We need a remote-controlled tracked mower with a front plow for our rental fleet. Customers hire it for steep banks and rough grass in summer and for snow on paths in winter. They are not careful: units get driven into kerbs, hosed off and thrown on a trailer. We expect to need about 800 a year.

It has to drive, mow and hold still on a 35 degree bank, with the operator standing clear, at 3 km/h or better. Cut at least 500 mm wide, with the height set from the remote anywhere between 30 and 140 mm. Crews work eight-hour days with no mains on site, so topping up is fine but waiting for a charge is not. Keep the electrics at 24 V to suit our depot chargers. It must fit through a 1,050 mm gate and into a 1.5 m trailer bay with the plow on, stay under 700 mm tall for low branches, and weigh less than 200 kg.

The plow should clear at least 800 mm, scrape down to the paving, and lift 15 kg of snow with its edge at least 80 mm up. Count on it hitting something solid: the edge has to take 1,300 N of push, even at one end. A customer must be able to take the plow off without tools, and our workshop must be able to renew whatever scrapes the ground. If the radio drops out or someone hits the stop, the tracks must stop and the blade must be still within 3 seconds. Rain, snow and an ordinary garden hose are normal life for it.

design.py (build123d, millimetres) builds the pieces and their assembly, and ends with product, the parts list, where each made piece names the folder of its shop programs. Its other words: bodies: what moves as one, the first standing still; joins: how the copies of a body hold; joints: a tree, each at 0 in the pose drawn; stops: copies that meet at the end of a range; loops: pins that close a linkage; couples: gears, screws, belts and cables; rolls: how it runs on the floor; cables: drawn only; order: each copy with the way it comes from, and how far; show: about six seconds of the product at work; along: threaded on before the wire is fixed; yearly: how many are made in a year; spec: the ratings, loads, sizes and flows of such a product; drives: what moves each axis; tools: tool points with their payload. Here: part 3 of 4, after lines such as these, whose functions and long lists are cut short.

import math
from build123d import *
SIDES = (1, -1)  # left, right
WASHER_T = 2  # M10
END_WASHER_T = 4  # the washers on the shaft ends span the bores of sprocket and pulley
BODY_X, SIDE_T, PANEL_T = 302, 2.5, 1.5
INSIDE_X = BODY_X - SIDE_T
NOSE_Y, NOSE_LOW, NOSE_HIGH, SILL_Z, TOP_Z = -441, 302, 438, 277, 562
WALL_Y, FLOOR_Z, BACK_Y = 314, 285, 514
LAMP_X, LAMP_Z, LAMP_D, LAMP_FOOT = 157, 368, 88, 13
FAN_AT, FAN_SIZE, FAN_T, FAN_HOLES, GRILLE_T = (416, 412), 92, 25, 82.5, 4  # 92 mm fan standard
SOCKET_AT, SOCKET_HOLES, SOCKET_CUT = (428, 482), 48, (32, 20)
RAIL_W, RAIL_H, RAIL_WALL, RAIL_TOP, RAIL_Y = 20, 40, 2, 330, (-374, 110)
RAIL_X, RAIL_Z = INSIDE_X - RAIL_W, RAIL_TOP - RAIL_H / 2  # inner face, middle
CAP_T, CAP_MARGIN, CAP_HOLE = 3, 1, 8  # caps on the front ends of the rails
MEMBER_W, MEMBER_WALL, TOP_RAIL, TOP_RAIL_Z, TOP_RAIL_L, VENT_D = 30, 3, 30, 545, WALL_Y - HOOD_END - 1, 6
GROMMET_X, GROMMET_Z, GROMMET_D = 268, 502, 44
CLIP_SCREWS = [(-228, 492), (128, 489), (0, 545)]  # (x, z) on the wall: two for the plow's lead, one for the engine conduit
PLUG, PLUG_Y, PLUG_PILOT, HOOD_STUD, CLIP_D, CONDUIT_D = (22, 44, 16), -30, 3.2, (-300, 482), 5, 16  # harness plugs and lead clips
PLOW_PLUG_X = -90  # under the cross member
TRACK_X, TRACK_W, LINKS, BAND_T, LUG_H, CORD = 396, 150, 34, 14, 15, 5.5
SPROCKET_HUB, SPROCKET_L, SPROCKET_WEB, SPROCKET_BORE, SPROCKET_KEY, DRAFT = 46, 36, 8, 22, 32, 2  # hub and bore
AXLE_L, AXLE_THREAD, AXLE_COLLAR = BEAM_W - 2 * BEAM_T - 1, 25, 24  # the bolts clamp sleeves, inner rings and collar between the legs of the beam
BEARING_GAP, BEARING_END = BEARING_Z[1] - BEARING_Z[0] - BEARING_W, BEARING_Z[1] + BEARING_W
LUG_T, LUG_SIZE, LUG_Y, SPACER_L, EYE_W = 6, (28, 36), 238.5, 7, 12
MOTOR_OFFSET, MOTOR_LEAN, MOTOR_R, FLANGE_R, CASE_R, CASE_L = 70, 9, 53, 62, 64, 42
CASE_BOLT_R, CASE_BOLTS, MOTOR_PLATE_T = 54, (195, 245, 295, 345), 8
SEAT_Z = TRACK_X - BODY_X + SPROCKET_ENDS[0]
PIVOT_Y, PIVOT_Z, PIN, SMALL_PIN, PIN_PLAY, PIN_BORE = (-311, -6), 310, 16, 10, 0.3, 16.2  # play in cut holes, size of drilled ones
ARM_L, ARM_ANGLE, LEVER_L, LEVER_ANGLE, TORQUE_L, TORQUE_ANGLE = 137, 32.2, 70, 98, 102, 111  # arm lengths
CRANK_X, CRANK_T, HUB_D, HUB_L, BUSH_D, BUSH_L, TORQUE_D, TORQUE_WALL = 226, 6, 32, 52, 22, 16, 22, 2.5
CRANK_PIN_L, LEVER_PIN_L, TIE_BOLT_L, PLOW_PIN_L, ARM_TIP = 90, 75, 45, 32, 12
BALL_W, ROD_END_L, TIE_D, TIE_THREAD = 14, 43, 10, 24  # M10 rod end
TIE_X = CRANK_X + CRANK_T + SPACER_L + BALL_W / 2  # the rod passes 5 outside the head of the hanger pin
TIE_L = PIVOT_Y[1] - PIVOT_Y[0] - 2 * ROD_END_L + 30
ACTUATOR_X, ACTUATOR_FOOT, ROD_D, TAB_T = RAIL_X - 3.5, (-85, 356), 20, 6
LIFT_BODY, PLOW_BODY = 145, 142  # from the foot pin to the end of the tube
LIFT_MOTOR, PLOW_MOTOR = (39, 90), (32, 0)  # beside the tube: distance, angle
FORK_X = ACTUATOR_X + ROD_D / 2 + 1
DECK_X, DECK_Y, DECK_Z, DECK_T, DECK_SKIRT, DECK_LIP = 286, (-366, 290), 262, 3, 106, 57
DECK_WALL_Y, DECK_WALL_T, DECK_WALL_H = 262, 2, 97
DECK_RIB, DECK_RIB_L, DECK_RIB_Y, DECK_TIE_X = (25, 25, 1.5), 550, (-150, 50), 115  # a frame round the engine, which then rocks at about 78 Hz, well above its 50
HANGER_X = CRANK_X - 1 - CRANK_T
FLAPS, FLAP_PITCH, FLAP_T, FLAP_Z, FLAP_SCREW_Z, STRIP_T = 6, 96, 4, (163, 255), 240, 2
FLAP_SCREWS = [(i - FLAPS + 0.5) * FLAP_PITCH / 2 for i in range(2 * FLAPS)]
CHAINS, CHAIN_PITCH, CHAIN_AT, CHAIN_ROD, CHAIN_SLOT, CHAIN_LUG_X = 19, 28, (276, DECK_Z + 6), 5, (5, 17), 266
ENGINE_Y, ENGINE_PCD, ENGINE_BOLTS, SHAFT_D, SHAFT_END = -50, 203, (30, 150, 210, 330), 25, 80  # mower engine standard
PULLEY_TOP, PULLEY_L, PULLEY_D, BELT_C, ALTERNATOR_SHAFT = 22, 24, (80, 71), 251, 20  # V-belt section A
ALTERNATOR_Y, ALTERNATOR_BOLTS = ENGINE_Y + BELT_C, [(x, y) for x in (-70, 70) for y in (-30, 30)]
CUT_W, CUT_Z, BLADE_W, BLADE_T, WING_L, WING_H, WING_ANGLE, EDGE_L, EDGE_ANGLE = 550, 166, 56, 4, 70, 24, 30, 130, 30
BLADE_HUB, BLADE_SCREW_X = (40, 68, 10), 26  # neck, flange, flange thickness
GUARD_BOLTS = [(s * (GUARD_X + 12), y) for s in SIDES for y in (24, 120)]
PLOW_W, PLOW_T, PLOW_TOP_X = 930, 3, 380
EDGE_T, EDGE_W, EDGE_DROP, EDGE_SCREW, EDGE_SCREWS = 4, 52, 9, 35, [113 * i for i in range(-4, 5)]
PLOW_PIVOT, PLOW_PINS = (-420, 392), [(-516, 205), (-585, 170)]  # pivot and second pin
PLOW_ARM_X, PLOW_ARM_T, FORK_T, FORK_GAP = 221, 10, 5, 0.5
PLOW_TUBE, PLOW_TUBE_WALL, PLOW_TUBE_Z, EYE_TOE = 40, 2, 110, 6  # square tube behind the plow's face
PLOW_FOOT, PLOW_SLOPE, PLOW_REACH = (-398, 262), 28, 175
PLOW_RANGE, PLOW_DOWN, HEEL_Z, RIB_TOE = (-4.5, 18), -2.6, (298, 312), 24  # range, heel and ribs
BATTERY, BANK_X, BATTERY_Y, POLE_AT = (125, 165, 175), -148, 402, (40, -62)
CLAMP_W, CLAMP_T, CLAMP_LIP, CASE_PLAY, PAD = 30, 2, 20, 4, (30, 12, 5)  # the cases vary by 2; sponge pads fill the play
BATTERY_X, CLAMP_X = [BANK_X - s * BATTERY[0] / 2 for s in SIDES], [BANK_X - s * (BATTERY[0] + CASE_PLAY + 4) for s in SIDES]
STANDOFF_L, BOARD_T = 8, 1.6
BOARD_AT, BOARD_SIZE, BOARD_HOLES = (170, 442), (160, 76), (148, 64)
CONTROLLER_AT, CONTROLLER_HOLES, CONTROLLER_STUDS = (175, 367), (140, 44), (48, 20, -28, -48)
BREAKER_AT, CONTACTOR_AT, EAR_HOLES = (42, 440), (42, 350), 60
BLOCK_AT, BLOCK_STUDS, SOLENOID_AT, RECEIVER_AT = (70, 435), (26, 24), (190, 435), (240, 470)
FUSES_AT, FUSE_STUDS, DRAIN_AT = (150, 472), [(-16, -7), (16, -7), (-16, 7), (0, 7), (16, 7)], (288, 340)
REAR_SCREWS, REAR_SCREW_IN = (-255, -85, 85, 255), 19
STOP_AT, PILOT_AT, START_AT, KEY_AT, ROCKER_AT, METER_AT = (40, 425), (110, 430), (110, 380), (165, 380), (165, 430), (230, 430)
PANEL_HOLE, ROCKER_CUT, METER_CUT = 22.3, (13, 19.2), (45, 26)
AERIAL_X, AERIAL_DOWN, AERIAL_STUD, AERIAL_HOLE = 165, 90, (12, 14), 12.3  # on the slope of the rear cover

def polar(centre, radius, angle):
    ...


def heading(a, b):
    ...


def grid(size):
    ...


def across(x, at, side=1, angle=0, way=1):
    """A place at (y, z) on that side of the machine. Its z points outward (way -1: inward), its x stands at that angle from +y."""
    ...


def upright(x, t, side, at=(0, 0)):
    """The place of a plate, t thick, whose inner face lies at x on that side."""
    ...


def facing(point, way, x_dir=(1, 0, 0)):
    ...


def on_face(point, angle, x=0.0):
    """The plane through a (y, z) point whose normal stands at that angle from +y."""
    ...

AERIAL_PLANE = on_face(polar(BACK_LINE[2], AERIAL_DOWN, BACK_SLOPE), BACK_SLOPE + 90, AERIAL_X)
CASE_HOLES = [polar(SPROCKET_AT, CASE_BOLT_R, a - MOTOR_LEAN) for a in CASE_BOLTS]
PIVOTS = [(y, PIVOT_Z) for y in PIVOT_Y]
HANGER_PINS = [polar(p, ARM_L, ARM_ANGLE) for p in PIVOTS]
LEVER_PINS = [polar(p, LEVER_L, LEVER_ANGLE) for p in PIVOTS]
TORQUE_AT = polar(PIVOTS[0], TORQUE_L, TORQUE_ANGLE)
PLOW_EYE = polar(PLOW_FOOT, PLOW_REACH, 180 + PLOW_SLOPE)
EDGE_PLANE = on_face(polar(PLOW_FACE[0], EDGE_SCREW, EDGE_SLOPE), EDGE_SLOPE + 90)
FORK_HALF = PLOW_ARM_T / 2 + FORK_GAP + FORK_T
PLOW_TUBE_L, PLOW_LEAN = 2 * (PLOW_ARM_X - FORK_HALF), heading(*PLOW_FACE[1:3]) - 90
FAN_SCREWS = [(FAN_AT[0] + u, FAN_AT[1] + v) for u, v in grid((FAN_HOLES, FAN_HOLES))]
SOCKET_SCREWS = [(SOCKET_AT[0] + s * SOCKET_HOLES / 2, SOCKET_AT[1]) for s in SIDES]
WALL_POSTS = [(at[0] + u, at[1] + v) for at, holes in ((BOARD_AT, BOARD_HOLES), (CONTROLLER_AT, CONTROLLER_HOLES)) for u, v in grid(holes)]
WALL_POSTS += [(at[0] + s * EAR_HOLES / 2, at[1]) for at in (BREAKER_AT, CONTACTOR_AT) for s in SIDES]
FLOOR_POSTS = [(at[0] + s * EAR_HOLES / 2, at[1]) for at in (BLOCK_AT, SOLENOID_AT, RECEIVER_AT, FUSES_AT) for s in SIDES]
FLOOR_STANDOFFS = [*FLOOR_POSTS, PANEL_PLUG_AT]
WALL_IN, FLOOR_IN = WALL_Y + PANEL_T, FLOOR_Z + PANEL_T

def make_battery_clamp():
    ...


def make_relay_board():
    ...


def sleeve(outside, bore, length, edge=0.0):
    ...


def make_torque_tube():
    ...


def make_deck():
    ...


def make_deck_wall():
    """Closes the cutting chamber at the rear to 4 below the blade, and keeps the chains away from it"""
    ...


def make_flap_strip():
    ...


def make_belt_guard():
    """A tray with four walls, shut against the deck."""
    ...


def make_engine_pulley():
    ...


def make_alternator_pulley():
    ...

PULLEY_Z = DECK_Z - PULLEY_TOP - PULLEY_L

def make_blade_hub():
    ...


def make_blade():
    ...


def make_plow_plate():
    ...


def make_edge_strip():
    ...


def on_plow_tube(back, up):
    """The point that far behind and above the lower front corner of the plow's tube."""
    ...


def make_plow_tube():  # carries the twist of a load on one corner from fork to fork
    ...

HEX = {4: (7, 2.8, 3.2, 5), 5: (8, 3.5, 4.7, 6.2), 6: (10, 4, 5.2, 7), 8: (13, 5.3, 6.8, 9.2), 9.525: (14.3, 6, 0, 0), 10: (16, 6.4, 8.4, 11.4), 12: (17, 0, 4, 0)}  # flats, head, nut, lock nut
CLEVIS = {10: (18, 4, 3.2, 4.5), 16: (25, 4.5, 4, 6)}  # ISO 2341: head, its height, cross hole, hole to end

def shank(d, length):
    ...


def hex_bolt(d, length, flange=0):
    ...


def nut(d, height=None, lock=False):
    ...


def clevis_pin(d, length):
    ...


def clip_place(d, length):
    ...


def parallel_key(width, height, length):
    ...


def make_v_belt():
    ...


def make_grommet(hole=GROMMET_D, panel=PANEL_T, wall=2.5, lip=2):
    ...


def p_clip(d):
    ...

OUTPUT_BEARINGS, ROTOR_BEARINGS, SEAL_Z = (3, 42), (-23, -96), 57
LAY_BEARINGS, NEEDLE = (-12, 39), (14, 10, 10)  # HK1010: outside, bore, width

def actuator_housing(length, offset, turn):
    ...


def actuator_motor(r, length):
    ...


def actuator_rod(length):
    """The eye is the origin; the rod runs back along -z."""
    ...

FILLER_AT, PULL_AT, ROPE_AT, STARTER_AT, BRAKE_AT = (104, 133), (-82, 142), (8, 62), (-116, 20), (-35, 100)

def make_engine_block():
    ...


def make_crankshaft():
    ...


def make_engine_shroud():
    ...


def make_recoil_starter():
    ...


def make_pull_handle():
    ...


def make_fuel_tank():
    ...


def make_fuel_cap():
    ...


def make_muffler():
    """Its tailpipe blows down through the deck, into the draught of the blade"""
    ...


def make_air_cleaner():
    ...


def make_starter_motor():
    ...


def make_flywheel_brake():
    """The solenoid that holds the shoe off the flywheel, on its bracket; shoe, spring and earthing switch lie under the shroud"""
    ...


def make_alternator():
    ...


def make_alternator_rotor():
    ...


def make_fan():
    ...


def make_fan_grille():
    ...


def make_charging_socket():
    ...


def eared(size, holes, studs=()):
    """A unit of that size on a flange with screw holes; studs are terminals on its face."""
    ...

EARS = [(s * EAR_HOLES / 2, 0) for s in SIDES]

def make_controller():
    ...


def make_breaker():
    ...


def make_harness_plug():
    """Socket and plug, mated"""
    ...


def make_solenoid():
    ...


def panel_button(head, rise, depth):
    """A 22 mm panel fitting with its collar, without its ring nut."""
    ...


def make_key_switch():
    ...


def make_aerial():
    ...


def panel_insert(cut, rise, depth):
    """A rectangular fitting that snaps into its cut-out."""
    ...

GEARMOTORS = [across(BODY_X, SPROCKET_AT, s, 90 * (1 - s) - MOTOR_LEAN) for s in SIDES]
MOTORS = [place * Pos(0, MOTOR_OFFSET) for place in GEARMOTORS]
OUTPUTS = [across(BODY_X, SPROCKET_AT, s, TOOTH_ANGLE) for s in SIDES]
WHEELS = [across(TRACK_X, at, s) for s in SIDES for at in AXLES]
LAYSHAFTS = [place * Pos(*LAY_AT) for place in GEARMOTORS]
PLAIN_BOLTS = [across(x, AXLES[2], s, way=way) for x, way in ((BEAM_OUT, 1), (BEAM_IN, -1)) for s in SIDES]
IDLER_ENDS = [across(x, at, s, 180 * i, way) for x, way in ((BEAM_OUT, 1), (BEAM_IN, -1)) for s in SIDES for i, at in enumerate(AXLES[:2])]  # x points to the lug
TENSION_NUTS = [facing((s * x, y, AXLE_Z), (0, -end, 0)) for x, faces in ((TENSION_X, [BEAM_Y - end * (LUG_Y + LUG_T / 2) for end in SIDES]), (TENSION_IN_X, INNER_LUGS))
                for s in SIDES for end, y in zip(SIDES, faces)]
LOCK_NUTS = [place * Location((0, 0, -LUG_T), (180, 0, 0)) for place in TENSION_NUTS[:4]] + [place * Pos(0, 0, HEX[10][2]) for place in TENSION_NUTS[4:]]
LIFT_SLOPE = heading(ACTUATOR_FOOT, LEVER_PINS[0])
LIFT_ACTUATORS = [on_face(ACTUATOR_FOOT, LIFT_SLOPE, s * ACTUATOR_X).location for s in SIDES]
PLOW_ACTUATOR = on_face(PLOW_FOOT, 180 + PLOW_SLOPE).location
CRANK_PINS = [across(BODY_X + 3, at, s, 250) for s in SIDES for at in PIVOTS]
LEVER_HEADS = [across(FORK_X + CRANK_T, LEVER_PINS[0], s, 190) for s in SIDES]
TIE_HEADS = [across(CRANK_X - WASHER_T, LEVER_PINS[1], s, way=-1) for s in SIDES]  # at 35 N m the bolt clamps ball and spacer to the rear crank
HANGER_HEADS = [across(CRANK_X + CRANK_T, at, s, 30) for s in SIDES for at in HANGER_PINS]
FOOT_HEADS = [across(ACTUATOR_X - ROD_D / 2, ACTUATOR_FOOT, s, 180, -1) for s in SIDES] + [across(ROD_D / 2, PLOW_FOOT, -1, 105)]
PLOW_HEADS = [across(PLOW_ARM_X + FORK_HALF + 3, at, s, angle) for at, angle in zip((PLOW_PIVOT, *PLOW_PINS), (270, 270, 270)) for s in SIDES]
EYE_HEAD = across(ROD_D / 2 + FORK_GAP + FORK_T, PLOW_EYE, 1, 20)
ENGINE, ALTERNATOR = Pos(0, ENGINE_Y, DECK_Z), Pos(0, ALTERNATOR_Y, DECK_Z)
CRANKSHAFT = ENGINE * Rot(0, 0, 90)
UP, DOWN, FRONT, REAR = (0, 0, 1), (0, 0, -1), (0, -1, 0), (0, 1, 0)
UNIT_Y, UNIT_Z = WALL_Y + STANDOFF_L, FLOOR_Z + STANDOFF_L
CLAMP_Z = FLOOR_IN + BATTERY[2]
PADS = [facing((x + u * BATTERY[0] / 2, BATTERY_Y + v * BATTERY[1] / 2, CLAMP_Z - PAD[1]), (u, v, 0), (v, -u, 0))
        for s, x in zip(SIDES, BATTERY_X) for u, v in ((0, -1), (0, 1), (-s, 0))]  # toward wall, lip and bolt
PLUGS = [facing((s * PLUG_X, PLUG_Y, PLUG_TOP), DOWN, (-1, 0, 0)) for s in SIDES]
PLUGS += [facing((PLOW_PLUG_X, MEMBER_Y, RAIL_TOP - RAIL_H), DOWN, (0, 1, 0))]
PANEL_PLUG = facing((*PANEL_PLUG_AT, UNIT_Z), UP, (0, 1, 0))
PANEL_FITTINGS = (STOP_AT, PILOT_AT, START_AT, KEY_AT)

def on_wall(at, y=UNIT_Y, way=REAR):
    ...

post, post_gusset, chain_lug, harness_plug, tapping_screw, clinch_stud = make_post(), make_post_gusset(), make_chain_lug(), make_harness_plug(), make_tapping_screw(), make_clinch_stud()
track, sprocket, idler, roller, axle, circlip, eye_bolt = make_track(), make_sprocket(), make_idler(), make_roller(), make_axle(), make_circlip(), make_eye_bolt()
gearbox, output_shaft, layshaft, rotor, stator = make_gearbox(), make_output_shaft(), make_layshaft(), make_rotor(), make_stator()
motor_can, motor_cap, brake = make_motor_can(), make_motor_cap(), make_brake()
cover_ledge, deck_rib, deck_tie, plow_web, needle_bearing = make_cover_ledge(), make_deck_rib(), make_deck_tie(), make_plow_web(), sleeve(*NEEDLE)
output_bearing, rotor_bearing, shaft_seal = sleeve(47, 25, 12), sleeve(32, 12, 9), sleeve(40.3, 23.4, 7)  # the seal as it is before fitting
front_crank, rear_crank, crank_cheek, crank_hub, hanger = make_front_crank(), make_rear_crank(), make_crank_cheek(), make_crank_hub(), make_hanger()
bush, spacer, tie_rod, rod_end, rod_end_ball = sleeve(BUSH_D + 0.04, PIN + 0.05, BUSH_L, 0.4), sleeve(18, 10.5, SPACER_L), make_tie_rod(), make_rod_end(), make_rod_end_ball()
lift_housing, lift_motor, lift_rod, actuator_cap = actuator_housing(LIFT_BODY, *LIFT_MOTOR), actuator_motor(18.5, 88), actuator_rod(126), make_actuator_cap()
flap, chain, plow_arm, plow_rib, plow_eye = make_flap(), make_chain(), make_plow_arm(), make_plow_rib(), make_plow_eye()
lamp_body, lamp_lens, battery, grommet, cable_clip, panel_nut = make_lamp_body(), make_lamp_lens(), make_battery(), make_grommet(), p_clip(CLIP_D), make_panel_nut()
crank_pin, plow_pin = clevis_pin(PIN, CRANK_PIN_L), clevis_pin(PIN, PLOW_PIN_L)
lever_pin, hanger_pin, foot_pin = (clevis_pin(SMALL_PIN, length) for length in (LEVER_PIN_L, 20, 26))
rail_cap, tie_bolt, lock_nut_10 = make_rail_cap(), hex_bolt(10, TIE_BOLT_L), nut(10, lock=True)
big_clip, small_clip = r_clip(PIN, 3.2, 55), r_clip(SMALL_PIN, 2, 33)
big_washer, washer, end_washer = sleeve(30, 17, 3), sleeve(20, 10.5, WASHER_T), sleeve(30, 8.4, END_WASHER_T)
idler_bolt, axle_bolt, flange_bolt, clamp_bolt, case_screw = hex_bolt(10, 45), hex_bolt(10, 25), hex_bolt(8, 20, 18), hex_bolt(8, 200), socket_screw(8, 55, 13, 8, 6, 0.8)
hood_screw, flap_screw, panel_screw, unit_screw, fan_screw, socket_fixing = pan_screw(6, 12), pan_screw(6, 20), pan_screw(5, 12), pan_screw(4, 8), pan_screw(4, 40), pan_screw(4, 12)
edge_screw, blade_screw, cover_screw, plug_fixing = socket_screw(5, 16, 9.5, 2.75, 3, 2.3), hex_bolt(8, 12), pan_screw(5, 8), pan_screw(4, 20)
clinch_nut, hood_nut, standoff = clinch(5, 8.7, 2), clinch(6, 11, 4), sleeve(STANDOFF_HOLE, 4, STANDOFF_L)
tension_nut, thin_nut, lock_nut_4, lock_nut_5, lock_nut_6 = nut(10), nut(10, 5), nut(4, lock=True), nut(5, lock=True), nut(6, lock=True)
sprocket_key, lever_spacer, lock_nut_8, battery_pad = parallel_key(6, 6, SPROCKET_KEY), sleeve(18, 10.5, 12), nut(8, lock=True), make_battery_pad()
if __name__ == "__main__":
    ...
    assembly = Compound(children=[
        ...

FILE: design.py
        *[place * Pos(0, 0, BEARING_END + 0.05) * circlip for place in WHEELS],  # Circlip
        *[place * washer for place in PLAIN_BOLTS],  # Axle washer
        *[place * Pos(0, 0, WASHER_T) * axle_bolt for place in PLAIN_BOLTS],  # Axle bolt
        *[place * spacer for place in IDLER_ENDS],  # Idler spacer
        *[place * Pos(0, 0, SPACER_L + EYE_W / 2) * eye_bolt for place in IDLER_ENDS],  # Tension screw
        *[place * Pos(0, 0, SPACER_L + EYE_W) * idler_bolt for place in IDLER_ENDS],  # Idler bolt
        *[place * tension_nut for place in TENSION_NUTS],  # Tension nut
        *[place * tension_nut for place in LOCK_NUTS],  # Tension lock nut

        *[place * gearbox for place in GEARMOTORS],  # Gearbox
        *[place * output_shaft for place in OUTPUTS],  # Output shaft
        *[place * Pos(0, 0, z) * output_bearing for place in GEARMOTORS for z in OUTPUT_BEARINGS],  # Output bearing
        *[place * Pos(0, 0, SEAL_Z) * shaft_seal for place in GEARMOTORS],  # Output seal
        *[place * layshaft for place in LAYSHAFTS],  # Layshaft
        *[place * Pos(0, 0, z) * needle_bearing for place in LAYSHAFTS for z in LAY_BEARINGS],  # Layshaft bearing
        *[place * rotor for place in MOTORS],  # Motor rotor
        *[place * stator for place in MOTORS],  # Motor stator
        *[place * Pos(0, 0, z) * rotor_bearing for place in MOTORS for z in ROTOR_BEARINGS],  # Rotor bearing
        *[place * motor_can for place in MOTORS],  # Motor can
        *[place * motor_cap for place in MOTORS],  # Motor cap
        *[place * brake for place in MOTORS],  # Motor brake
        *[across(BODY_X + CASE_L, at, s) * case_screw for s in SIDES for at in CASE_HOLES],  # Gearbox screw
        *[place * Pos(SPROCKET_BORE / 2 - 3.5, 0, SEAT_Z + SPROCKET_L / 2) * sprocket_key for place in OUTPUTS],  # Sprocket key
        *[place * Pos(0, 0, TRACK_X - BODY_X) * sprocket for place in OUTPUTS],  # Sprocket
        *[place * Pos(0, 0, SEAT_Z + SPROCKET_L) * end_washer for place in OUTPUTS],  # Sprocket washer
        *[place * Pos(0, 0, SEAT_Z + SPROCKET_L + END_WASHER_T) * flange_bolt for place in OUTPUTS],  # Sprocket bolt

        *[upright(CRANK_X, CRANK_T, s, PIVOTS[0]) * front_crank for s in SIDES],  # Front crank
        *[upright(CRANK_X, CRANK_T, s, PIVOTS[1]) * rear_crank for s in SIDES],  # Rear crank
        *[upright(FORK_X, CRANK_T, s, PIVOTS[0]) * crank_cheek for s in SIDES],  # Crank cheek
        across(-FORK_X, TORQUE_AT) * make_torque_tube(),  # Torque tube-1
        *[across(CRANK_X, at, s) * crank_hub for s in SIDES for at in PIVOTS],  # Crank hub
        *[across(x, at, s) * bush for s in SIDES for at in PIVOTS for x in (CRANK_X, CRANK_X + HUB_L - BUSH_L)],  # Crank bush
        *[place * crank_pin for place in CRANK_PINS],  # Crank pin
        *[across(x, at, s) * big_washer for s in SIDES for at in PIVOTS for x in (BODY_X, CRANK_X - 3)],  # Crank washer
        *[place * clip_place(PIN, CRANK_PIN_L) * big_clip for place in CRANK_PINS],  # Crank clip
        *[facing((s * TIE_X, (LEVER_PINS[0][0] + LEVER_PINS[1][0]) / 2, LEVER_PINS[0][1]), REAR) * tie_rod for s in SIDES],  # Tie rod
        *[across(TIE_X, at, s, 180 * i) * rod_end for s in SIDES for i, at in enumerate(LEVER_PINS)],  # Rod end
        *[across(TIE_X, at, s) * rod_end_ball for s in SIDES for at in LEVER_PINS],  # Rod end ball
        *[facing((s * TIE_X, y + way * ROD_END_L, z), (0, way, 0), UP) * thin_nut for s in SIDES for way, (y, z) in zip(SIDES, LEVER_PINS)],  # Tie rod nut
        *[across(TIE_X + BALL_W / 2, LEVER_PINS[0], s) * lever_spacer for s in SIDES],  # Lever spacer
        *[across(CRANK_X + CRANK_T, at, s) * spacer for s in SIDES for at in LEVER_PINS],  # Ball spacer
        *[place * lever_pin for place in LEVER_HEADS],  # Lever pin
        *[place * tie_bolt for place in TIE_HEADS],  # Tie bolt
        *[across(TIE_X + BALL_W / 2, LEVER_PINS[1], s) * lock_nut_10 for s in SIDES],  # Tie bolt nut
        *[across(CRANK_X - WASHER_T, at, s) * washer for s in SIDES for at in LEVER_PINS],  # Lever washer
        *[place * clip_place(SMALL_PIN, LEVER_PIN_L) * small_clip for place in LEVER_HEADS],  # Lever clip
        *[place * hanger_pin for place in HANGER_HEADS],  # Hanger pin
        *[place * clip_place(SMALL_PIN, 20) * small_clip for place in HANGER_HEADS],  # Hanger clip
        *[place * lift_housing for place in LIFT_ACTUATORS],  # Lift actuator housing
        *[place * Pos(*polar((0, 0), *LIFT_MOTOR)) * lift_motor for place in LIFT_ACTUATORS],  # Lift actuator motor
        *[place * Pos(0, 0, LIFT_BODY) * actuator_cap for place in LIFT_ACTUATORS],  # Lift actuator cap
        *[on_face(LEVER_PINS[0], LIFT_SLOPE, s * ACTUATOR_X).location * lift_rod for s in SIDES],  # Lift actuator rod
        *[place * foot_pin for place in FOOT_HEADS],  # Foot pin
        *[place * clip_place(SMALL_PIN, 26) * small_clip for place in FOOT_HEADS],  # Foot clip

        Pos(0, 0, 0) * make_deck(),  # Deck-1
        Pos(0, DECK_WALL_Y, DECK_Z - DECK_T) * make_deck_wall(),  # Deck wall-1
        *[Location((DECK_RIB_L / 2, y, DECK_Z + DECK_RIB[1] / 2), (0, 0, 90)) * deck_rib for y in DECK_RIB_Y],  # Deck rib

        *[Pos(s * DECK_TIE_X, DECK_RIB_Y[0] + DECK_RIB[0] / 2, DECK_Z + DECK_RIB[1] / 2) * deck_tie for s in SIDES],  # Deck tie
        *[upright(HANGER_X, CRANK_T, s, at) * hanger for s in SIDES for at in HANGER_PINS],  # Hanger
        *[facing(((i - (FLAPS - 1) / 2) * FLAP_PITCH, DECK_Y[0], FLAP_SCREW_Z), FRONT) * flap for i in range(FLAPS)],  # Flap
        facing((0, DECK_Y[0] - FLAP_T, FLAP_SCREW_Z), FRONT) * make_flap_strip(),  # Flap strip-1
        *[facing((x, DECK_Y[0] - FLAP_T - STRIP_T, FLAP_SCREW_Z), FRONT) * flap_screw for x in FLAP_SCREWS],  # Flap screw
        *[facing((x, DECK_Y[0] + DECK_T, FLAP_SCREW_Z), REAR) * lock_nut_6 for x in FLAP_SCREWS],  # Flap nut
        *[upright(CHAIN_LUG_X, DECK_T, s, CHAIN_AT) * chain_lug for s in SIDES],  # Chain lug
        across(CHAIN_LUG_X + 11, CHAIN_AT) * shank(CHAIN_ROD, 2 * (CHAIN_LUG_X + 11)),  # Chain rod-1
        *[across(CHAIN_LUG_X + DECK_T, CHAIN_AT, s) * lock_nut_5 for s in SIDES],  # Chain rod nut
        *[Pos((i - CHAINS // 2) * CHAIN_PITCH, CHAIN_AT[0], CHAIN_AT[1] + CHAIN_ROD / 2) * chain for i in range(CHAINS)],  # Chain
        ENGINE * make_engine_block(),  # Engine block-1
        CRANKSHAFT * make_crankshaft(),  # Crankshaft-1
        ENGINE * make_engine_shroud(),  # Engine shroud-1
        ENGINE * make_recoil_starter(),  # Recoil starter-1
        ENGINE * Location((*PULL_AT, 290), (0, 0, 10)) * make_pull_handle(),  # Pull handle-1
        ENGINE * make_fuel_tank(),  # Fuel tank-1
        ENGINE * Pos(*FILLER_AT, 230) * make_fuel_cap(),  # Fuel cap-1
        ENGINE * make_muffler(),  # Muffler-1
        ENGINE * make_air_cleaner(),  # Air cleaner-1
        ENGINE * make_starter_motor(),  # Starter motor-1
        ENGINE * make_flywheel_brake(),  # Flywheel brake-1
        *[facing((*polar((0, ENGINE_Y), ENGINE_PCD / 2, a), DECK_Z - DECK_T), DOWN) * flange_bolt for a in ENGINE_BOLTS],  # Engine bolt
        CRANKSHAFT * Pos(SHAFT_D / 2 - 4, 0, -PULLEY_TOP - 28) * parallel_key(8, 7, 50),  # Engine key-1
        CRANKSHAFT * Pos(0, 0, PULLEY_Z - DECK_Z) * make_engine_pulley(),  # Engine pulley-1
        CRANKSHAFT * Pos(0, 0, CUT_Z + BLADE_T - DECK_Z) * make_blade_hub(),  # Blade hub-1
        *[facing((s * BLADE_SCREW_X, ENGINE_Y, CUT_Z), DOWN, (0, 1, 0)) * blade_screw for s in SIDES],  # Blade screw
        Pos(0, ENGINE_Y, CUT_Z) * make_blade(),  # Blade-1
        facing((0, ENGINE_Y, CUT_Z), DOWN) * sleeve(30, 10.5, 2.5),  # Blade washer-1
        facing((0, ENGINE_Y, CUT_Z - 2.5), DOWN) * hex_bolt(9.525, 44.5),  # Blade bolt-1
        ALTERNATOR * make_alternator(),  # Alternator-1
        ALTERNATOR * make_alternator_rotor(),  # Alternator rotor-1
        *[ALTERNATOR * facing((*at, -DECK_T), DOWN) * flange_bolt for at in ALTERNATOR_BOLTS],  # Alternator bolt
        ALTERNATOR * Pos(ALTERNATOR_SHAFT / 2 - 3.5, 0, 0.5 - PULLEY_TOP - PULLEY_L / 2) * parallel_key(6, 6, 20),  # Alternator key-1
        Pos(0, ALTERNATOR_Y, PULLEY_Z) * make_alternator_pulley(),  # Alternator pulley-1
        facing((0, ALTERNATOR_Y, PULLEY_Z), DOWN) * end_washer,  # Pulley washer-1
        facing((0, ALTERNATOR_Y, PULLEY_Z - END_WASHER_T), DOWN) * flange_bolt,  # Pulley bolt-1
        Pos(0, ENGINE_Y, PULLEY_Z + PULLEY_L / 2) * make_v_belt(),  # V-belt-1
        Pos(0, 0, 0) * make_belt_guard(),  # Belt guard-1
        *[Pos(*at, DECK_Z) * clinch_nut for at in GUARD_BOLTS],  # Guard nut
        *[facing((*at, DECK_Z - DECK_T - PANEL_T), DOWN) * cover_screw for at in GUARD_BOLTS],  # Guard screw

        Pos(0, 0, 0) * make_plow_plate(),  # Plow plate-1
        EDGE_PLANE.location * make_edge_strip(),  # Edge strip-1
        *[EDGE_PLANE.location * Pos(x, 0, EDGE_T) * edge_screw for x in EDGE_SCREWS],  # Edge screw
        *[EDGE_PLANE.location * Location((x, 0, -PLOW_T), (180, 0, 0)) * lock_nut_5 for x in EDGE_SCREWS],  # Edge nut
        *[upright(PLOW_ARM_X + FORK_HALF - FORK_T, FORK_T, s) * plow_rib for s in SIDES],  # Plow rib
        *[upright(PLOW_ARM_X - FORK_HALF, FORK_T, s) * plow_web for s in SIDES],  # Plow web
        Pos(PLOW_TUBE_L / 2, *on_plow_tube(PLOW_TUBE / 2, PLOW_TUBE / 2)) * Rot(PLOW_LEAN, 0, 90) * make_plow_tube(),  # Plow tube-1
        *[upright(ROD_D / 2 + FORK_GAP, FORK_T, s) * plow_eye for s in SIDES],  # Plow eye
        *[Pos(s * PLOW_ARM_X, 0, 0) * plow_arm for s in SIDES],  # Plow arm
        *[place * plow_pin for place in PLOW_HEADS],  # Plow pin
        *[place * Pos(0, 0, -3) * big_washer for place in PLOW_HEADS],  # Plow washer
        *[place * clip_place(PIN, PLOW_PIN_L) * big_clip for place in PLOW_HEADS],  # Plow clip
        PLOW_ACTUATOR * actuator_housing(PLOW_BODY, *PLOW_MOTOR),  # Plow actuator housing-1
        PLOW_ACTUATOR * Pos(*polar((0, 0), *PLOW_MOTOR)) * actuator_motor(14, 82),  # Plow actuator motor-1
        PLOW_ACTUATOR * Pos(0, 0, PLOW_BODY) * actuator_cap,  # Plow actuator cap-1
        PLOW_ACTUATOR * Pos(0, 0, PLOW_REACH) * actuator_rod(124),  # Plow actuator rod-1
        EYE_HEAD * clevis_pin(SMALL_PIN, 40),  # Eye pin-1
        across(ROD_D / 2 + FORK_GAP + FORK_T, PLOW_EYE, -1) * washer,  # Eye washer-1
        EYE_HEAD * clip_place(SMALL_PIN, 40) * small_clip,  # Eye clip-1

        *[Pos(x, BATTERY_Y, FLOOR_IN) * battery for x in BATTERY_X],  # Battery
        *[place * battery_pad for place in PADS],  # Battery pad
        Pos(BANK_X, BATTERY_Y, CLAMP_Z) * make_battery_clamp(),  # Battery clamp-1
        *[facing((x, BATTERY_Y, FLOOR_Z), DOWN) * clamp_bolt for x in CLAMP_X],  # Clamp bolt
        *[Pos(x, BATTERY_Y, CLAMP_Z + CLAMP_T) * lock_nut_8 for x in CLAMP_X],  # Clamp nut
        *[on_wall(at, WALL_Y) * standoff for at in WALL_POSTS],  # Wall standoff
        *[Pos(*at, FLOOR_Z) * standoff for at in FLOOR_STANDOFFS],  # Floor standoff
        on_wall(BOARD_AT) * make_relay_board(),  # Relay board-1
        on_wall(CONTROLLER_AT) * make_controller(),  # Motor controller-1
        on_wall(BREAKER_AT) * make_breaker(),  # Breaker-1
        on_wall(CONTACTOR_AT) * eared((44, 40, 44), EARS, [(-12, 0), (12, 0)]),  # Contactor-1
        Pos(*RECEIVER_AT, UNIT_Z) * eared((46, 28, 16), EARS),  # Receiver-1
        Pos(*BLOCK_AT, UNIT_Z) * eared((48, 44, 24), EARS, grid(BLOCK_STUDS)),  # Distribution block-1
        Pos(*SOLENOID_AT, UNIT_Z) * make_solenoid(),  # Starter solenoid-1
        Pos(*FUSES_AT, UNIT_Z) * eared((48, 30, 22), EARS, FUSE_STUDS),  # Fuse box-1
        *[place * harness_plug for place in PLUGS],  # Harness plug
        *[place * Pos(0, 0, PLUG[2]) * tapping_screw for place in PLUGS[:2]],  # Plug screw
        PANEL_PLUG * make_harness_plug(),  # Panel plug-1
        *[place * Pos(0, 0, PLUG[2]) * plug_fixing for place in (PLUGS[2], PANEL_PLUG)],  # Plug fixing
        *[on_wall(at, UNIT_Y + (BOARD_T if i < 4 else 3)) * unit_screw for i, at in enumerate(WALL_POSTS)],  # Wall screw
        *[Pos(*at, UNIT_Z + 3) * unit_screw for at in FLOOR_POSTS],  # Floor screw
        *[on_wall((s * GROMMET_X, GROMMET_Z), WALL_Y) * grommet for s in SIDES],  # Grommet
        on_wall((-RAIL_X - RAIL_W / 2, RAIL_Z), RAIL_Y[0], FRONT) * make_grommet(CAP_HOLE, CAP_T, wall=2, lip=1.5),  # Lead grommet-1
        *[on_wall(at, WALL_IN) * cable_clip for at in CLIP_SCREWS[:2]],  # Cable clip
        on_wall(CLIP_SCREWS[2], WALL_IN) * Rot(0, 0, 180) * p_clip(CONDUIT_D),  # Conduit clip-1
        *[on_wall(at, WALL_Y, FRONT) * panel_screw for at in CLIP_SCREWS],  # Clip screw
        *[on_wall(at, WALL_IN + 2) * lock_nut_5 for at in CLIP_SCREWS],  # Clip nut
        across(INSIDE_X, FAN_AT, way=-1) * make_fan(),  # Fan-1
        across(BODY_X, FAN_AT) * make_fan_grille(),  # Fan grille-1
        *[across(BODY_X + GRILLE_T, at) * fan_screw for at in FAN_SCREWS],  # Fan screw
        *[across(INSIDE_X - FAN_T, at, way=-1) * lock_nut_4 for at in FAN_SCREWS],  # Fan nut
        across(BODY_X, SOCKET_AT) * make_charging_socket(),  # Charging socket-1
        *[across(BODY_X + 3, at) * socket_fixing for at in SOCKET_SCREWS],  # Socket screw
        *[across(INSIDE_X, at, way=-1) * lock_nut_4 for at in SOCKET_SCREWS],  # Socket nut
        on_wall(STOP_AT, BACK_Y) * panel_button(40, 36, 45),  # Stop button-1
        on_wall(PILOT_AT, BACK_Y) * panel_button(26, 14, 36),  # Pilot lamp-1
        on_wall(START_AT, BACK_Y) * panel_button(24, 10, 36),  # Start button-1
        on_wall(KEY_AT, BACK_Y) * make_key_switch(),  # Key switch-1
        *[on_wall(at, BACK_Y - PANEL_T, FRONT) * panel_nut for at in PANEL_FITTINGS],  # Panel nut
        AERIAL_PLANE.location * make_aerial(),  # Aerial-1
        AERIAL_PLANE.location * Location((0, 0, -PANEL_T), (180, 0, 0)) * nut(AERIAL_STUD[0]),  # Aerial nut-1
        on_wall(ROCKER_AT, BACK_Y) * panel_insert(ROCKER_CUT, 6, 18),  # Light switch-1
        on_wall(METER_AT, BACK_Y) * panel_insert(METER_CUT, 2.5, 20),  # Meter-1
    ])


# ---------------------------------------------------------------- product
RED, BLACK, GOLD = "#e3161c paint", "#1c1c1e paint", "#c9a952 zinc steel"
S235, S355, DC01 = "mild steel S235", "structural steel S355", "steel DC01"
HANDS = ("left", "right")
X, Y, Z = [1, 0, 0], [0, 1, 0], [0, 0, 1]


def made(names, material, finish, *threads):
    return {name: {"folder": name.lower().replace(" ", "_"), "material": material, "finish": finish, **({"threads": list(threads)} if threads else {})} for name in names.split(", ")}


def bought(names, what, finish=GOLD, material=None, grams=None, **more):
    entry = {"bought": what, "finish": finish, **({"material": material, "grams": grams} if material else {}), **more}
    return {name: entry for name in names.split(", ")}


def thread(d, pitch, start, end, male=False):
    return {"male": male, "d": d, "pitch": pitch, "from": list(start), "to": list(end)}


def copies(name, *numbers):
    return [f"{name}-{n}" for n in numbers]


def first(name, count):
    return copies(name, *range(1, count + 1))


def share(name, each, k):
    """The k-th run of that many copies: those of one side, or of one wheel."""
    return copies(name, *range(k * each + 1, (k + 1) * each + 1))


def ones(names, n=1):
    return [f"{name}-{n}" for name in names.split(", ")]


def put(what, way=None, travel=60, **more):
    return {"put": [what] if isinstance(what, str) else what, **({"from": list(way), "travel": travel} if way else {}), **more}


def hinge(name, on, at, axis=X, moves=None, **more):
    return {"name": name, "type": "hinge", "on": on, "moves": moves or name, "at": list(at), "axis": list(axis), **more}


def clip_on(name, place):
    return put(name, tuple(-place.x_axis.direction), 25)


GEARMOTOR = "brushless DC motor 24 V 750 W with Hall sensors, spring-applied brake and 28:1 offset gearbox, case-hardened gears"
PETROL = "vertical-shaft petrol engine 224 cc, sold as 9 hp, 14 N m at 3000 rpm, electric and recoil start, 25 mm shaft, downward tailpipe with spark arrestor, flywheel brake held off by a 24 V solenoid"
GENERATOR = "permanent-magnet alternator 28 V 1500 W with rectifier and regulator"
LIFTER = "electric linear actuator 24 V, 1500 N, 7 mm/s, stroke 70, self-locking, with end switches"
PUSHER = "electric linear actuator 24 V, 2000 N, 4 mm/s, stroke 51, self-locking, holds 6000 N at rest, with end switches and overload cut-off"
HEADLAMP, BALL_JOINT = "round LED headlamp 88 mm, 24 V 9 W", "rod end bearing SI10, M10 female, round shank"
STOP = "latching mushroom stop switch 22 mm, IP65, two NC contacts 10 A"
WHEEL_BEARING = "sealed ball bearing 6204-2RS C3, 20 x 47 x 14"
GEARMOTOR_PARTS = "Gearbox, Output shaft, Output seal, Layshaft, Motor rotor, Motor stator, Motor can, Motor cap, Motor brake"
ENGINE_PARTS = "Engine block, Engine shroud, Recoil starter, Pull handle, Fuel tank, Fuel cap, Muffler, Air cleaner, Starter motor, Flywheel brake"

pieces = {}
for entry in (
    made("Left side plate, Right side plate, Frame rail, Rail cap, Top rail, Beam stub, Beam rib, Track beam, Tension lug, Actuator tab, Pivot lug, Plow tab", S235, RED),
    made("Post, Post gusset, Hood cheek", S235, RED), made("Plow arm", S355, BLACK),
    made("Cross member", S355, RED, thread(4, 0.7, *[(0, RAIL_X - PLOW_PLUG_X, z - RAIL_H / 2) for z in (0, MEMBER_WALL)])),
    made("Front crank, Rear crank, Crank cheek, Torque tube, Crank hub, Deck, Deck wall, Deck rib, Deck tie, Hanger, Chain lug, Flap strip, Plow plate, Plow rib, Plow web, Plow tube, Plow eye, Battery clamp", S235, BLACK),
    made("Motor plate", S235, RED, *[thread(8, 1.25, (0, *at), (MOTOR_PLATE_T, *at)) for at in CASE_HOLES]),
    made("Rear box, Cover ledge, Rear cover, Hood, Vent mesh", DC01, RED), made("Alternator cover, Belt guard", DC01, BLACK),
    made("Edge strip", "wear steel 450 HB", BLACK), made("Flap", "rubber NR", "black rubber"),
    made("Blade", "alloy steel 42CrMo4", BLACK),
    made("Sprocket", "ductile iron", BLACK), made("Idler, Roller", "ductile iron", "zinc steel"),
    made("Axle", "steel C45", "zinc steel", *[thread(10, 1.5, (0, 0, s * AXLE_L / 2), (0, 0, s * (AXLE_L / 2 - AXLE_THREAD))) for s in SIDES]),
    made("Tie rod", "steel C45", "zinc steel", *[thread(10, 1.5, (0, 0, s * TIE_L / 2), (0, 0, s * (TIE_L / 2 - TIE_THREAD)), True) for s in SIDES]),
    made("Engine pulley, Alternator pulley", "steel C45", "zinc steel"),
    made("Blade hub", "steel C45", "zinc steel", *[thread(8, 1.25, (0, s * BLADE_SCREW_X, 0), (0, s * BLADE_SCREW_X, BLADE_HUB[2])) for s in SIDES]),
    made("Relay board", "FR4", "green"),
    bought("Track", "rubber track 150 x 60 x 34 with steel cores and cords", "#28282a rubber", "rubber", 10600),
    bought("Gearbox", GEARMOTOR, "aluminium", "aluminium", 1500),
    bought("Output shaft", GEARMOTOR, "steel", "steel", 950, threads=[thread(8, 1.25, (0, 0, SEAT_Z + SPROCKET_L - 1), (0, 0, SEAT_Z + SPROCKET_L - 23))]),
    bought("Output bearing", GEARMOTOR, "steel", "bearing steel", 80), bought("Rotor bearing", GEARMOTOR, "steel", "bearing steel", 35),
    bought("Output seal", GEARMOTOR, "black rubber", "rubber NBR", 8), bought("Layshaft", GEARMOTOR, "steel", "steel", 190), bought("Layshaft bearing", GEARMOTOR, "steel", "bearing steel", 4),
    bought("Motor rotor", GEARMOTOR, "steel", "steel", 1100), bought("Motor stator", GEARMOTOR, "copper", "electrical steel and copper", 1600),
    bought("Motor can", GEARMOTOR, BLACK, "steel", 550), bought("Motor cap", GEARMOTOR, "aluminium", "aluminium", 250), bought("Motor brake", GEARMOTOR, BLACK, "steel", 700),
    bought("Engine block", PETROL, "aluminium", "aluminium", 6200, threads=[thread(8, 1.25, (*at, 0), (*at, 22)) for at in [polar((0, 0), ENGINE_PCD / 2, a) for a in ENGINE_BOLTS]]),
    bought("Crankshaft", PETROL, "steel", "steel", 3900, threads=[thread(9.525, 1.058, (0, 0, -SHAFT_END), (0, 0, 28 - SHAFT_END))]),
    bought("Engine shroud", PETROL, "black plastic", "PP", 700), bought("Recoil starter", PETROL, "#66707c paint", "steel", 600),
    bought("Pull handle", PETROL, "black plastic", "PP", 25), bought("Fuel tank", PETROL, "black plastic", "HDPE", 400), bought("Fuel cap", PETROL, "#3c4046 plastic", "PA6", 35),
    bought("Muffler", PETROL, "blackened steel", "steel", 900), bought("Air cleaner", PETROL, "black plastic", "PP", 300), bought("Starter motor", PETROL, BLACK, "steel", 1100),
    bought("Flywheel brake", PETROL, "zinc steel", "steel", 300),
    bought("Alternator", GENERATOR, "aluminium", "aluminium", 2000, threads=[thread(8, 1.25, (*at, 0), (*at, 22)) for at in ALTERNATOR_BOLTS]),
    bought("Alternator rotor", GENERATOR, "steel", "steel", 1300, threads=[thread(8, 1.25, (0, 0, 1 - PULLEY_TOP - PULLEY_L), (0, 0, 23 - PULLEY_TOP - PULLEY_L))]),
    bought("V-belt", "raw-edge mower V-belt AX28, 13 x 8", "black rubber", "rubber", 78),
    *[entry for name, what in (("Lift", LIFTER), ("Plow", PUSHER)) for entry in (
        bought(f"{name} actuator housing", what, "aluminium", "aluminium and zinc", 420), bought(f"{name} actuator motor", what, "#55616e paint", "steel", 280),
        bought(f"{name} actuator cap", what, "#3a3a3e plastic", "PA6", 12), bought(f"{name} actuator rod", what, "aluminium", "aluminium", 110))],
    bought("Rod end", BALL_JOINT, "zinc steel", "steel", 55, threads=[thread(10, 1.5, (ROD_END_L, 0, 0), (ROD_END_L - 20, 0, 0))]),
    bought("Rod end ball", BALL_JOINT, "chrome", "bearing steel", 17),
    bought("Wheel bearing inner ring", WHEEL_BEARING, "steel", "bearing steel", 30), bought("Wheel bearing outer ring", WHEEL_BEARING, "steel", "bearing steel", 76),
    bought("Circlip", "bore circlip DIN 472 47 x 1.75, groove 49.5 x 1.85", "blackened spring steel", "spring steel", 6.5, flexible=True),
    bought("Crank bush", "sintered bronze bush 16 x 22 x 16", "bronze", "sintered bronze", 19),
    bought("Axle sleeve", "inner-ring spacer for 6204, 20.2 x 26 x 16.8, zinc-plated", "zinc steel", "steel", 28),
    bought("Bearing spacer", "outer-ring spacer for 6204, 43 x 46.8 x 16", "steel", "steel", 34),
    bought("Idler spacer, Ball spacer", "spacer sleeve 10.5 x 18 x 7, zinc-plated", GOLD, "steel", 9), bought("Lever spacer", "spacer sleeve 10.5 x 18 x 12, zinc-plated", GOLD, "steel", 16),
    bought("Tension screw", "eye bolt DIN 444 LB M10 x 140, threaded to the eye, zinc flake", "blackened steel", "steel, class 8.8", 100, threads=[thread(10, 1.5, (20, 0, 0), (140, 0, 0), True)]),
    *[bought(name, f"clevis pin ISO2341 B {d} x {length}, {CLEVIS[d][2]} mm cross hole, zinc-plated", GOLD, "free-cutting steel", grams) for name, d, length, grams in (
        ("Crank pin", PIN, CRANK_PIN_L, 158), ("Plow pin", PIN, PLOW_PIN_L, 66), ("Lever pin", SMALL_PIN, LEVER_PIN_L, 53), ("Hanger pin", SMALL_PIN, 20, 20),
        ("Foot pin", SMALL_PIN, 26, 23), ("Eye pin", SMALL_PIN, 40, 32))],
    bought("Crank clip, Plow clip", "R-clip 3.2 mm, for 12 to 16 mm pin, DIN11024, zinc-plated", "zinc steel", "spring steel", 8, flexible=True),
    bought("Lever clip, Hanger clip, Foot clip, Eye clip", "R-clip 2 mm, for 8 to 10 mm pin, DIN11024, zinc-plated", "zinc steel", "spring steel", 2, flexible=True),
    bought("Sprocket key", "round-ended key 6 x 6 x 32", "steel", "steel C45", 8.6),
    bought("Alternator key", "round-ended key 6 x 6 x 20", "steel", "steel C45", 5),
    bought("Engine key", "round-ended key 8 x 7 x 50", "steel", "steel C45", 21),
    bought("Sprocket bolt, Pulley bolt, Engine bolt, Alternator bolt", "hex flange bolt M8 x 20, class 8.8, zinc plated, DIN 6921, with locking patch", GOLD, "steel, class 8.8", 17,
           threads=[thread(8, 1.25, (0, 0, -2.5), (0, 0, -20), True)]),
    bought("Blade bolt", "blade bolt 3/8-24 UNF x 1 3/4, grade 8, with locking patch", GOLD, "steel", 33, threads=[thread(9.525, 1.058, (0, 0, -10), (0, 0, -44.5), True)]),
    bought("Sprocket washer, Pulley washer", "thick shaft end washer 8.4 x 30 x 4, zinc-plated", GOLD, "steel", 20), bought("Blade washer", "large washer ISO7093 M10 x 30", GOLD, "steel", 12),
    bought("Chain", "link chain DIN5685-C 3.5 x 28, 4 links, zinc-plated", "zinc steel", "mild steel", 23),
    bought("Axle bolt", "ISO4017 M10x25"), bought("Idler bolt", "ISO4017 M10x45"), bought("Clamp bolt", "ISO4017 M8x200"), bought("Gearbox screw", "ISO4762 M8x55"),
    bought("Hood screw", "ISO7045 M6x12"), bought("Flap screw", "ISO7045 M6x20"), bought("Lamp screw, Clip screw, Rear screw", "ISO7045 M5x12", "zinc steel"),
    bought("Cover screw, Guard screw", "ISO7045 M5x8", "zinc steel"), bought("Plug screw", "TAPPING 4.2x22", "zinc steel"), bought("Hood stud", "STUD M5x12", "zinc steel"),
    bought("Wall screw, Floor screw", "ISO7045 M4x8", "zinc steel"), bought("Fan screw", "ISO7045 M4x40", "zinc steel"), bought("Socket screw", "ISO7045 M4x12", "zinc steel"),
    bought("Plug fixing", "ISO7045 M4x20", "zinc steel"), bought("Tie bolt", f"ISO4017 M10x{TIE_BOLT_L}"), bought("Tie bolt nut", "ISO7040 M10"),
    bought("Edge screw", "ISO7380 M5x16", "blackened steel"), bought("Chain rod", "ROD M5x554", "zinc steel"), bought("Blade screw", "ISO4017 M8x12"),
    bought("Tension nut, Tension lock nut", "ISO4032 M10"), bought("Tie rod nut", "ISO4035 M10"), bought("Flap nut", "ISO7040 M6"), bought("Clamp nut", "ISO7040 M8"),
    bought("Edge nut, Chain rod nut, Clip nut, Hood clip nut", "ISO7040 M5"), bought("Fan nut, Socket nut", "ISO10511 M4"),
    bought("Axle washer, Lever washer, Eye washer", "ISO7089 M10"), bought("Crank washer, Plow washer", "ISO7089 M16"),  # the inner crank washers are shims, picked to suit the weldment
    bought("Cover nut, Rear nut, Guard nut", "CLINCH M5", "zinc steel"), bought("Hood nut", "CLINCH M6", "zinc steel"), bought("Wall standoff, Floor standoff", "STANDOFF M4x8", "zinc steel"),
    bought("Lamp body", HEADLAMP, "chrome", "aluminium", 190, threads=[thread(5, 0.8, *[(0, NOSE_LOW + PANEL_T - LAMP_Z + up, -LAMP_FOOT) for up in (0, 12)])]),
    bought("Lamp lens", HEADLAMP, "clear", "PC", 30),
    bought("Battery", "sealed lead-acid battery 12 V 24 Ah", "#2a6a66 plastic", "lead and ABS", 7400),
    bought("Motor controller", "dual brushless motor controller 24 V, 2 x 80 A peak, with brake outputs, and an enable input that precharges it", "black anodised aluminium", "aluminium", 550),
    bought("Breaker", "two-pole DC circuit breaker 125 A on 35 mm rail", "white plastic", "PA6 V0", 300),
    bought("Contactor", "DC contactor 24 V coil, 200 A, with auxiliary contact", "black plastic", "PBT-GF30 V0", 180),
    bought("Receiver", "radio receiver 2.4 GHz, 10 channels, 5 V, 300 m, with failsafe and SMA aerial socket", "black plastic", "ABS", 20),
    bought("Aerial", "puck aerial 2.4 GHz, 46 x 14, IP67, M12 stud, 0.5 m lead with SMA plug", "black plastic", "ASA", 35, threads=[thread(12, 1, (0, 0, 0), (0, 0, -AERIAL_STUD[1]), True)]),
    bought("Aerial nut", "panel nut M12 x 1", "nickel", "brass", 4, threads=[thread(12, 1, (0, 0, 0), (0, 0, HEX[12][2]))]),
    bought("Cover gasket", "self-adhesive EPDM sponge tape 15 x 3, 1.7 m", "black rubber", "foam EPDM", 12),
    bought("Battery pad", "self-adhesive EPDM sponge pad 30 x 12 x 5", "black rubber", "foam EPDM", 0.3),
    bought("Distribution block", "two-pole distribution block 160 A with branch fuses", "light grey plastic", "PA6 V0", 130),
    bought("Fuse box", "battery fuse box with minus stud and three fuses, 80 A, 7.5 A and 3 A", "black plastic", "PA6 V0", 70),
    bought("Harness plug", "sealed keyed connector pair, 2 poles, 10 A, IP67, with latch and screw hole", "black plastic", "PA6", 14),
    bought("Panel plug", "sealed keyed connector pair, 10 poles, 5 A, IP67, with latch and screw hole", "black plastic", "PA6", 20),
    bought("Starter solenoid", "starter solenoid 24 V 100 A", GOLD, "steel", 200),
    bought("Fan", "cooling fan 9225, 24 V 3 W, sealed bearings", "black plastic", "PBT", 95), bought("Fan grille", "fan filter grille 92 mm", "black plastic", "ABS", 22),
    bought("Charging socket", "charging socket 24 V 5 A with dust cap", "black plastic", "PA6", 25),
    bought("Stop button", STOP, "red plastic", "PA6", 60, threads=[thread(22, 1, (0, 0, 0), (0, 0, -45), True)]),
    bought("Pilot lamp", "panel indicator lamp 22 mm, LED, 24 V DC, green", "green plastic", "PC", 18, threads=[thread(22, 1, (0, 0, 0), (0, 0, -36), True)]),
    bought("Start button", "sealed push button 22 mm, IP65, momentary, 5 A", "chrome", "stainless steel", 35, threads=[thread(22, 1, (0, 0, 0), (0, 0, -36), True)]),
    bought("Key switch", "key switch 22 mm, IP65, off - on - reset with spring return, 10 A", "chrome", "zinc", 60, threads=[thread(22, 1, (0, 0, 0), (0, 0, -45), True)]),
    bought("Panel nut", "panel nut M22 x 1", "black plastic", "PA6", 3, threads=[thread(22, 1, (0, 0, 0), (0, 0, 6))]),
    bought("Light switch", "rectangular rocker switch 22 x 16, cut-out 19.2 x 13, 1-pole, 10 A", "black plastic", "PA6", 5),
    bought("Meter", "panel battery meter 24 V, 48 x 29", "black plastic", "ABS", 20),
    bought("Grommet", "rubber grommet for a 44 mm hole, 44 x 39, 1.5 mm panel", "black rubber", "rubber", 4),
    bought("Lead grommet", "rubber grommet for an 8 mm hole, 4 x 8 x 11, 3 mm panel", "black rubber", "rubber", 0.5),
    bought("Cable clip, Hood clip", "nylon P-clip 5 mm, M5", "black plastic", "PA6", 1), bought("Conduit clip", "nylon P-clip 16 mm, M5", "black plastic", "PA6", 2.3),
):
    pieces |= entry

PLOW_RIBS, PLOW_EYES = first("Plow rib", 2) + first("Plow web", 2), first("Plow eye", 2)
DECK_FRAME = first("Deck rib", 2) + first("Deck tie", 2)


def stroke(foot, pivot, eye, turn):
    """How far an actuator extends as its eye turns about the pivot."""
    return math.dist(foot, polar(pivot, math.dist(pivot, eye), heading(pivot, eye) + turn)) - math.dist(foot, eye)


PLOW_STROKE = [round(stroke(PLOW_FOOT, PLOW_PIVOT, PLOW_EYE, -angle) - s * 0.2, 1) for s, angle in zip(SIDES, PLOW_RANGE)]
LIFT_STROKE = [round(stroke(ACTUATOR_FOOT, PIVOTS[0], LEVER_PINS[0], -2 * ARM_ANGLE) - 0.2, 1), 0.2]

bodies = {
    "frame": ["Left side plate-1"],
    "lift shaft": ["Torque tube-1", *first("Front crank", 2), *first("Crank cheek", 2), *copies("Crank hub", 1, 3), *copies("Crank bush", 1, 2, 5, 6), *first("Lever pin", 2),
                   *first("Lever clip", 2), *copies("Lever washer", 1, 3), *copies("Ball spacer", 1, 3), *first("Lever spacer", 2), *copies("Rod end ball", 1, 3),
                   *copies("Hanger pin", 1, 3), *copies("Hanger clip", 1, 3)],
    "deck": ["Deck-1", *ones(ENGINE_PARTS), *ones("Deck wall, Alternator, Belt guard, Flap strip, Chain rod, V-belt"), *DECK_FRAME, *first("Hanger", 4), *first("Flap", FLAPS), *first("Flap screw", 2 * FLAPS),
             *first("Flap nut", 2 * FLAPS), *first("Chain lug", 2), *first("Chain rod nut", 2), *first("Chain", CHAINS), *first("Engine bolt", 4), *first("Alternator bolt", 4),
             *first("Guard nut", 4), *first("Guard screw", 4)],
    "blade": [*ones("Crankshaft, Engine key, Engine pulley, Blade hub, Blade, Blade washer, Blade bolt"), *first("Blade screw", 2)],
    "alternator": ones("Alternator rotor, Alternator key, Alternator pulley, Pulley washer, Pulley bolt"),
    "plow": [*ones("Plow plate, Plow tube, Edge strip, Eye pin, Eye washer, Eye clip"), *first("Edge screw", len(EDGE_SCREWS)), *first("Edge nut", len(EDGE_SCREWS)), *PLOW_RIBS, *PLOW_EYES,
             *first("Plow arm", 2), *[f"Plow {name}-{n}" for name in ("pin", "washer", "clip") for n in range(3, 7)]],
    "plow actuator": ones("Plow actuator housing, Plow actuator motor, Plow actuator cap"),
    "plow rod": ["Plow actuator rod-1"],
}

joints = [
    hinge("deck lift", "frame", (0, *PIVOTS[0]), moves="lift shaft", range=[-2 * ARM_ANGLE, 0]),  # cuts at 20 to 166
    hinge("deck", "lift shaft", (0, *HANGER_PINS[0])),
    hinge("blade", "deck", (0, ENGINE_Y, DECK_Z), DOWN),
    hinge("alternator", "deck", (0, ALTERNATOR_Y, DECK_Z), DOWN),
    hinge("plow", "frame", (0, *PLOW_PIVOT), (-1, 0, 0), range=list(PLOW_RANGE)),  # the edge goes from 7 below the tracks to 110 above
    hinge("plow actuator", "frame", (0, *PLOW_FOOT)),
    {"name": "plow rod", "type": "slide", "on": "plow actuator", "moves": "plow rod", "at": [0, *PLOW_EYE], "axis": [0, *polar((0, 0), 1, 180 + PLOW_SLOPE)], "range": PLOW_STROKE},
]
stops = [{"joint": "plow", "at": PLOW_RANGE[0], "between": ["Plow arm-1", "Cross member-1"]}]
loops = [{"between": ["plow rod", "plow"], "at": [0, *PLOW_EYE], "axis": X}]
couples = [{"follows": "alternator", "drive": "blade", "between": ["Alternator pulley-1", "Engine pulley-1"], "belt": "V-belt-1"}]
drives = [  # "brake" on an actuator is its self-locking screw
    {"joint": "blade", "by": ["Engine block-1", "Crankshaft-1"], "rated": 14, "peak": 15, "speed": 18000, "brake": True},  # 4.4 kW at the governed speed; 6 N m of brake stop it in 1.5 s
    # 2000 N on 120 mm at the least. At rest it holds 6000 N, 720 N m; kerb, plow and snow ask 5100 N of it at the most
    {"joint": "plow", "by": ["Plow actuator housing-1", "Plow actuator rod-1"], "rated": 240, "peak": 240, "speed": 1.8, "brake": True},
    {"joint": "deck lift", "by": ["Lift actuator housing-1", "Lift actuator rod-1"], "rated": 108, "peak": 108, "speed": 6.5, "brake": True},
]

# Steel is MIG welded, the mesh is spot welded; clinch parts are pressed in; screws with no lock nut or patch get thread locker
joins = [
    *[["Rear box-1", plate, "weld"] for plate in ("Left side plate-1", "Right side plate-1")], ["Plow tab-1", "Cross member-1", "weld"],
    *[[lug_copy, "Cross member-1", "weld"] for lug_copy in first("Pivot lug", 4)], ["Vent mesh-1", "Hood-1", "weld"],
    *[[part, "Deck-1", "weld"] for part in ["Deck wall-1", *DECK_FRAME, *first("Hanger", 4), *first("Chain lug", 2)]],
    *[[tie, rib, "weld"] for tie in first("Deck tie", 2) for rib in first("Deck rib", 2)], *[[part, "Plow plate-1", "weld"] for part in PLOW_RIBS],
    *[[part, "Plow tube-1", "weld"] for part in ["Plow plate-1", *first("Plow web", 2), *PLOW_EYES]],  # stitched to the plate, welded at its ends to the webs
    *[[part, "Rear box-1", "press"] for part in first("Wall standoff", len(WALL_POSTS)) + first("Floor standoff", len(FLOOR_STANDOFFS)) + first("Rear nut", 2 * len(REAR_SCREWS))],
    ["Cover gasket-1", "Rear box-1", "glue"], *[[pad, f"Battery-{k + 1}", "glue"] for k in range(2) for pad in share("Battery pad", 3, k)],
    *[[part, "Alternator cover-1", "press"] for part in first("Cover nut", 3)], *[[part, "Deck-1", "press"] for part in first("Guard nut", 4)],
    *[[part, "Chain rod-1", "linked"] for part in first("Chain", CHAINS)],
    *[[part, "Rear cover-1", "snap"] for part in ("Light switch-1", "Meter-1")],
    *[[f"Crank bush-{i + 1}", f"Crank hub-{i // 2 + 1}", "press"] for i in range(8)],
]
frame_steps, hood_steps, gear_steps, crank_steps, hang_steps, track_steps = [], [], [], [], [], []
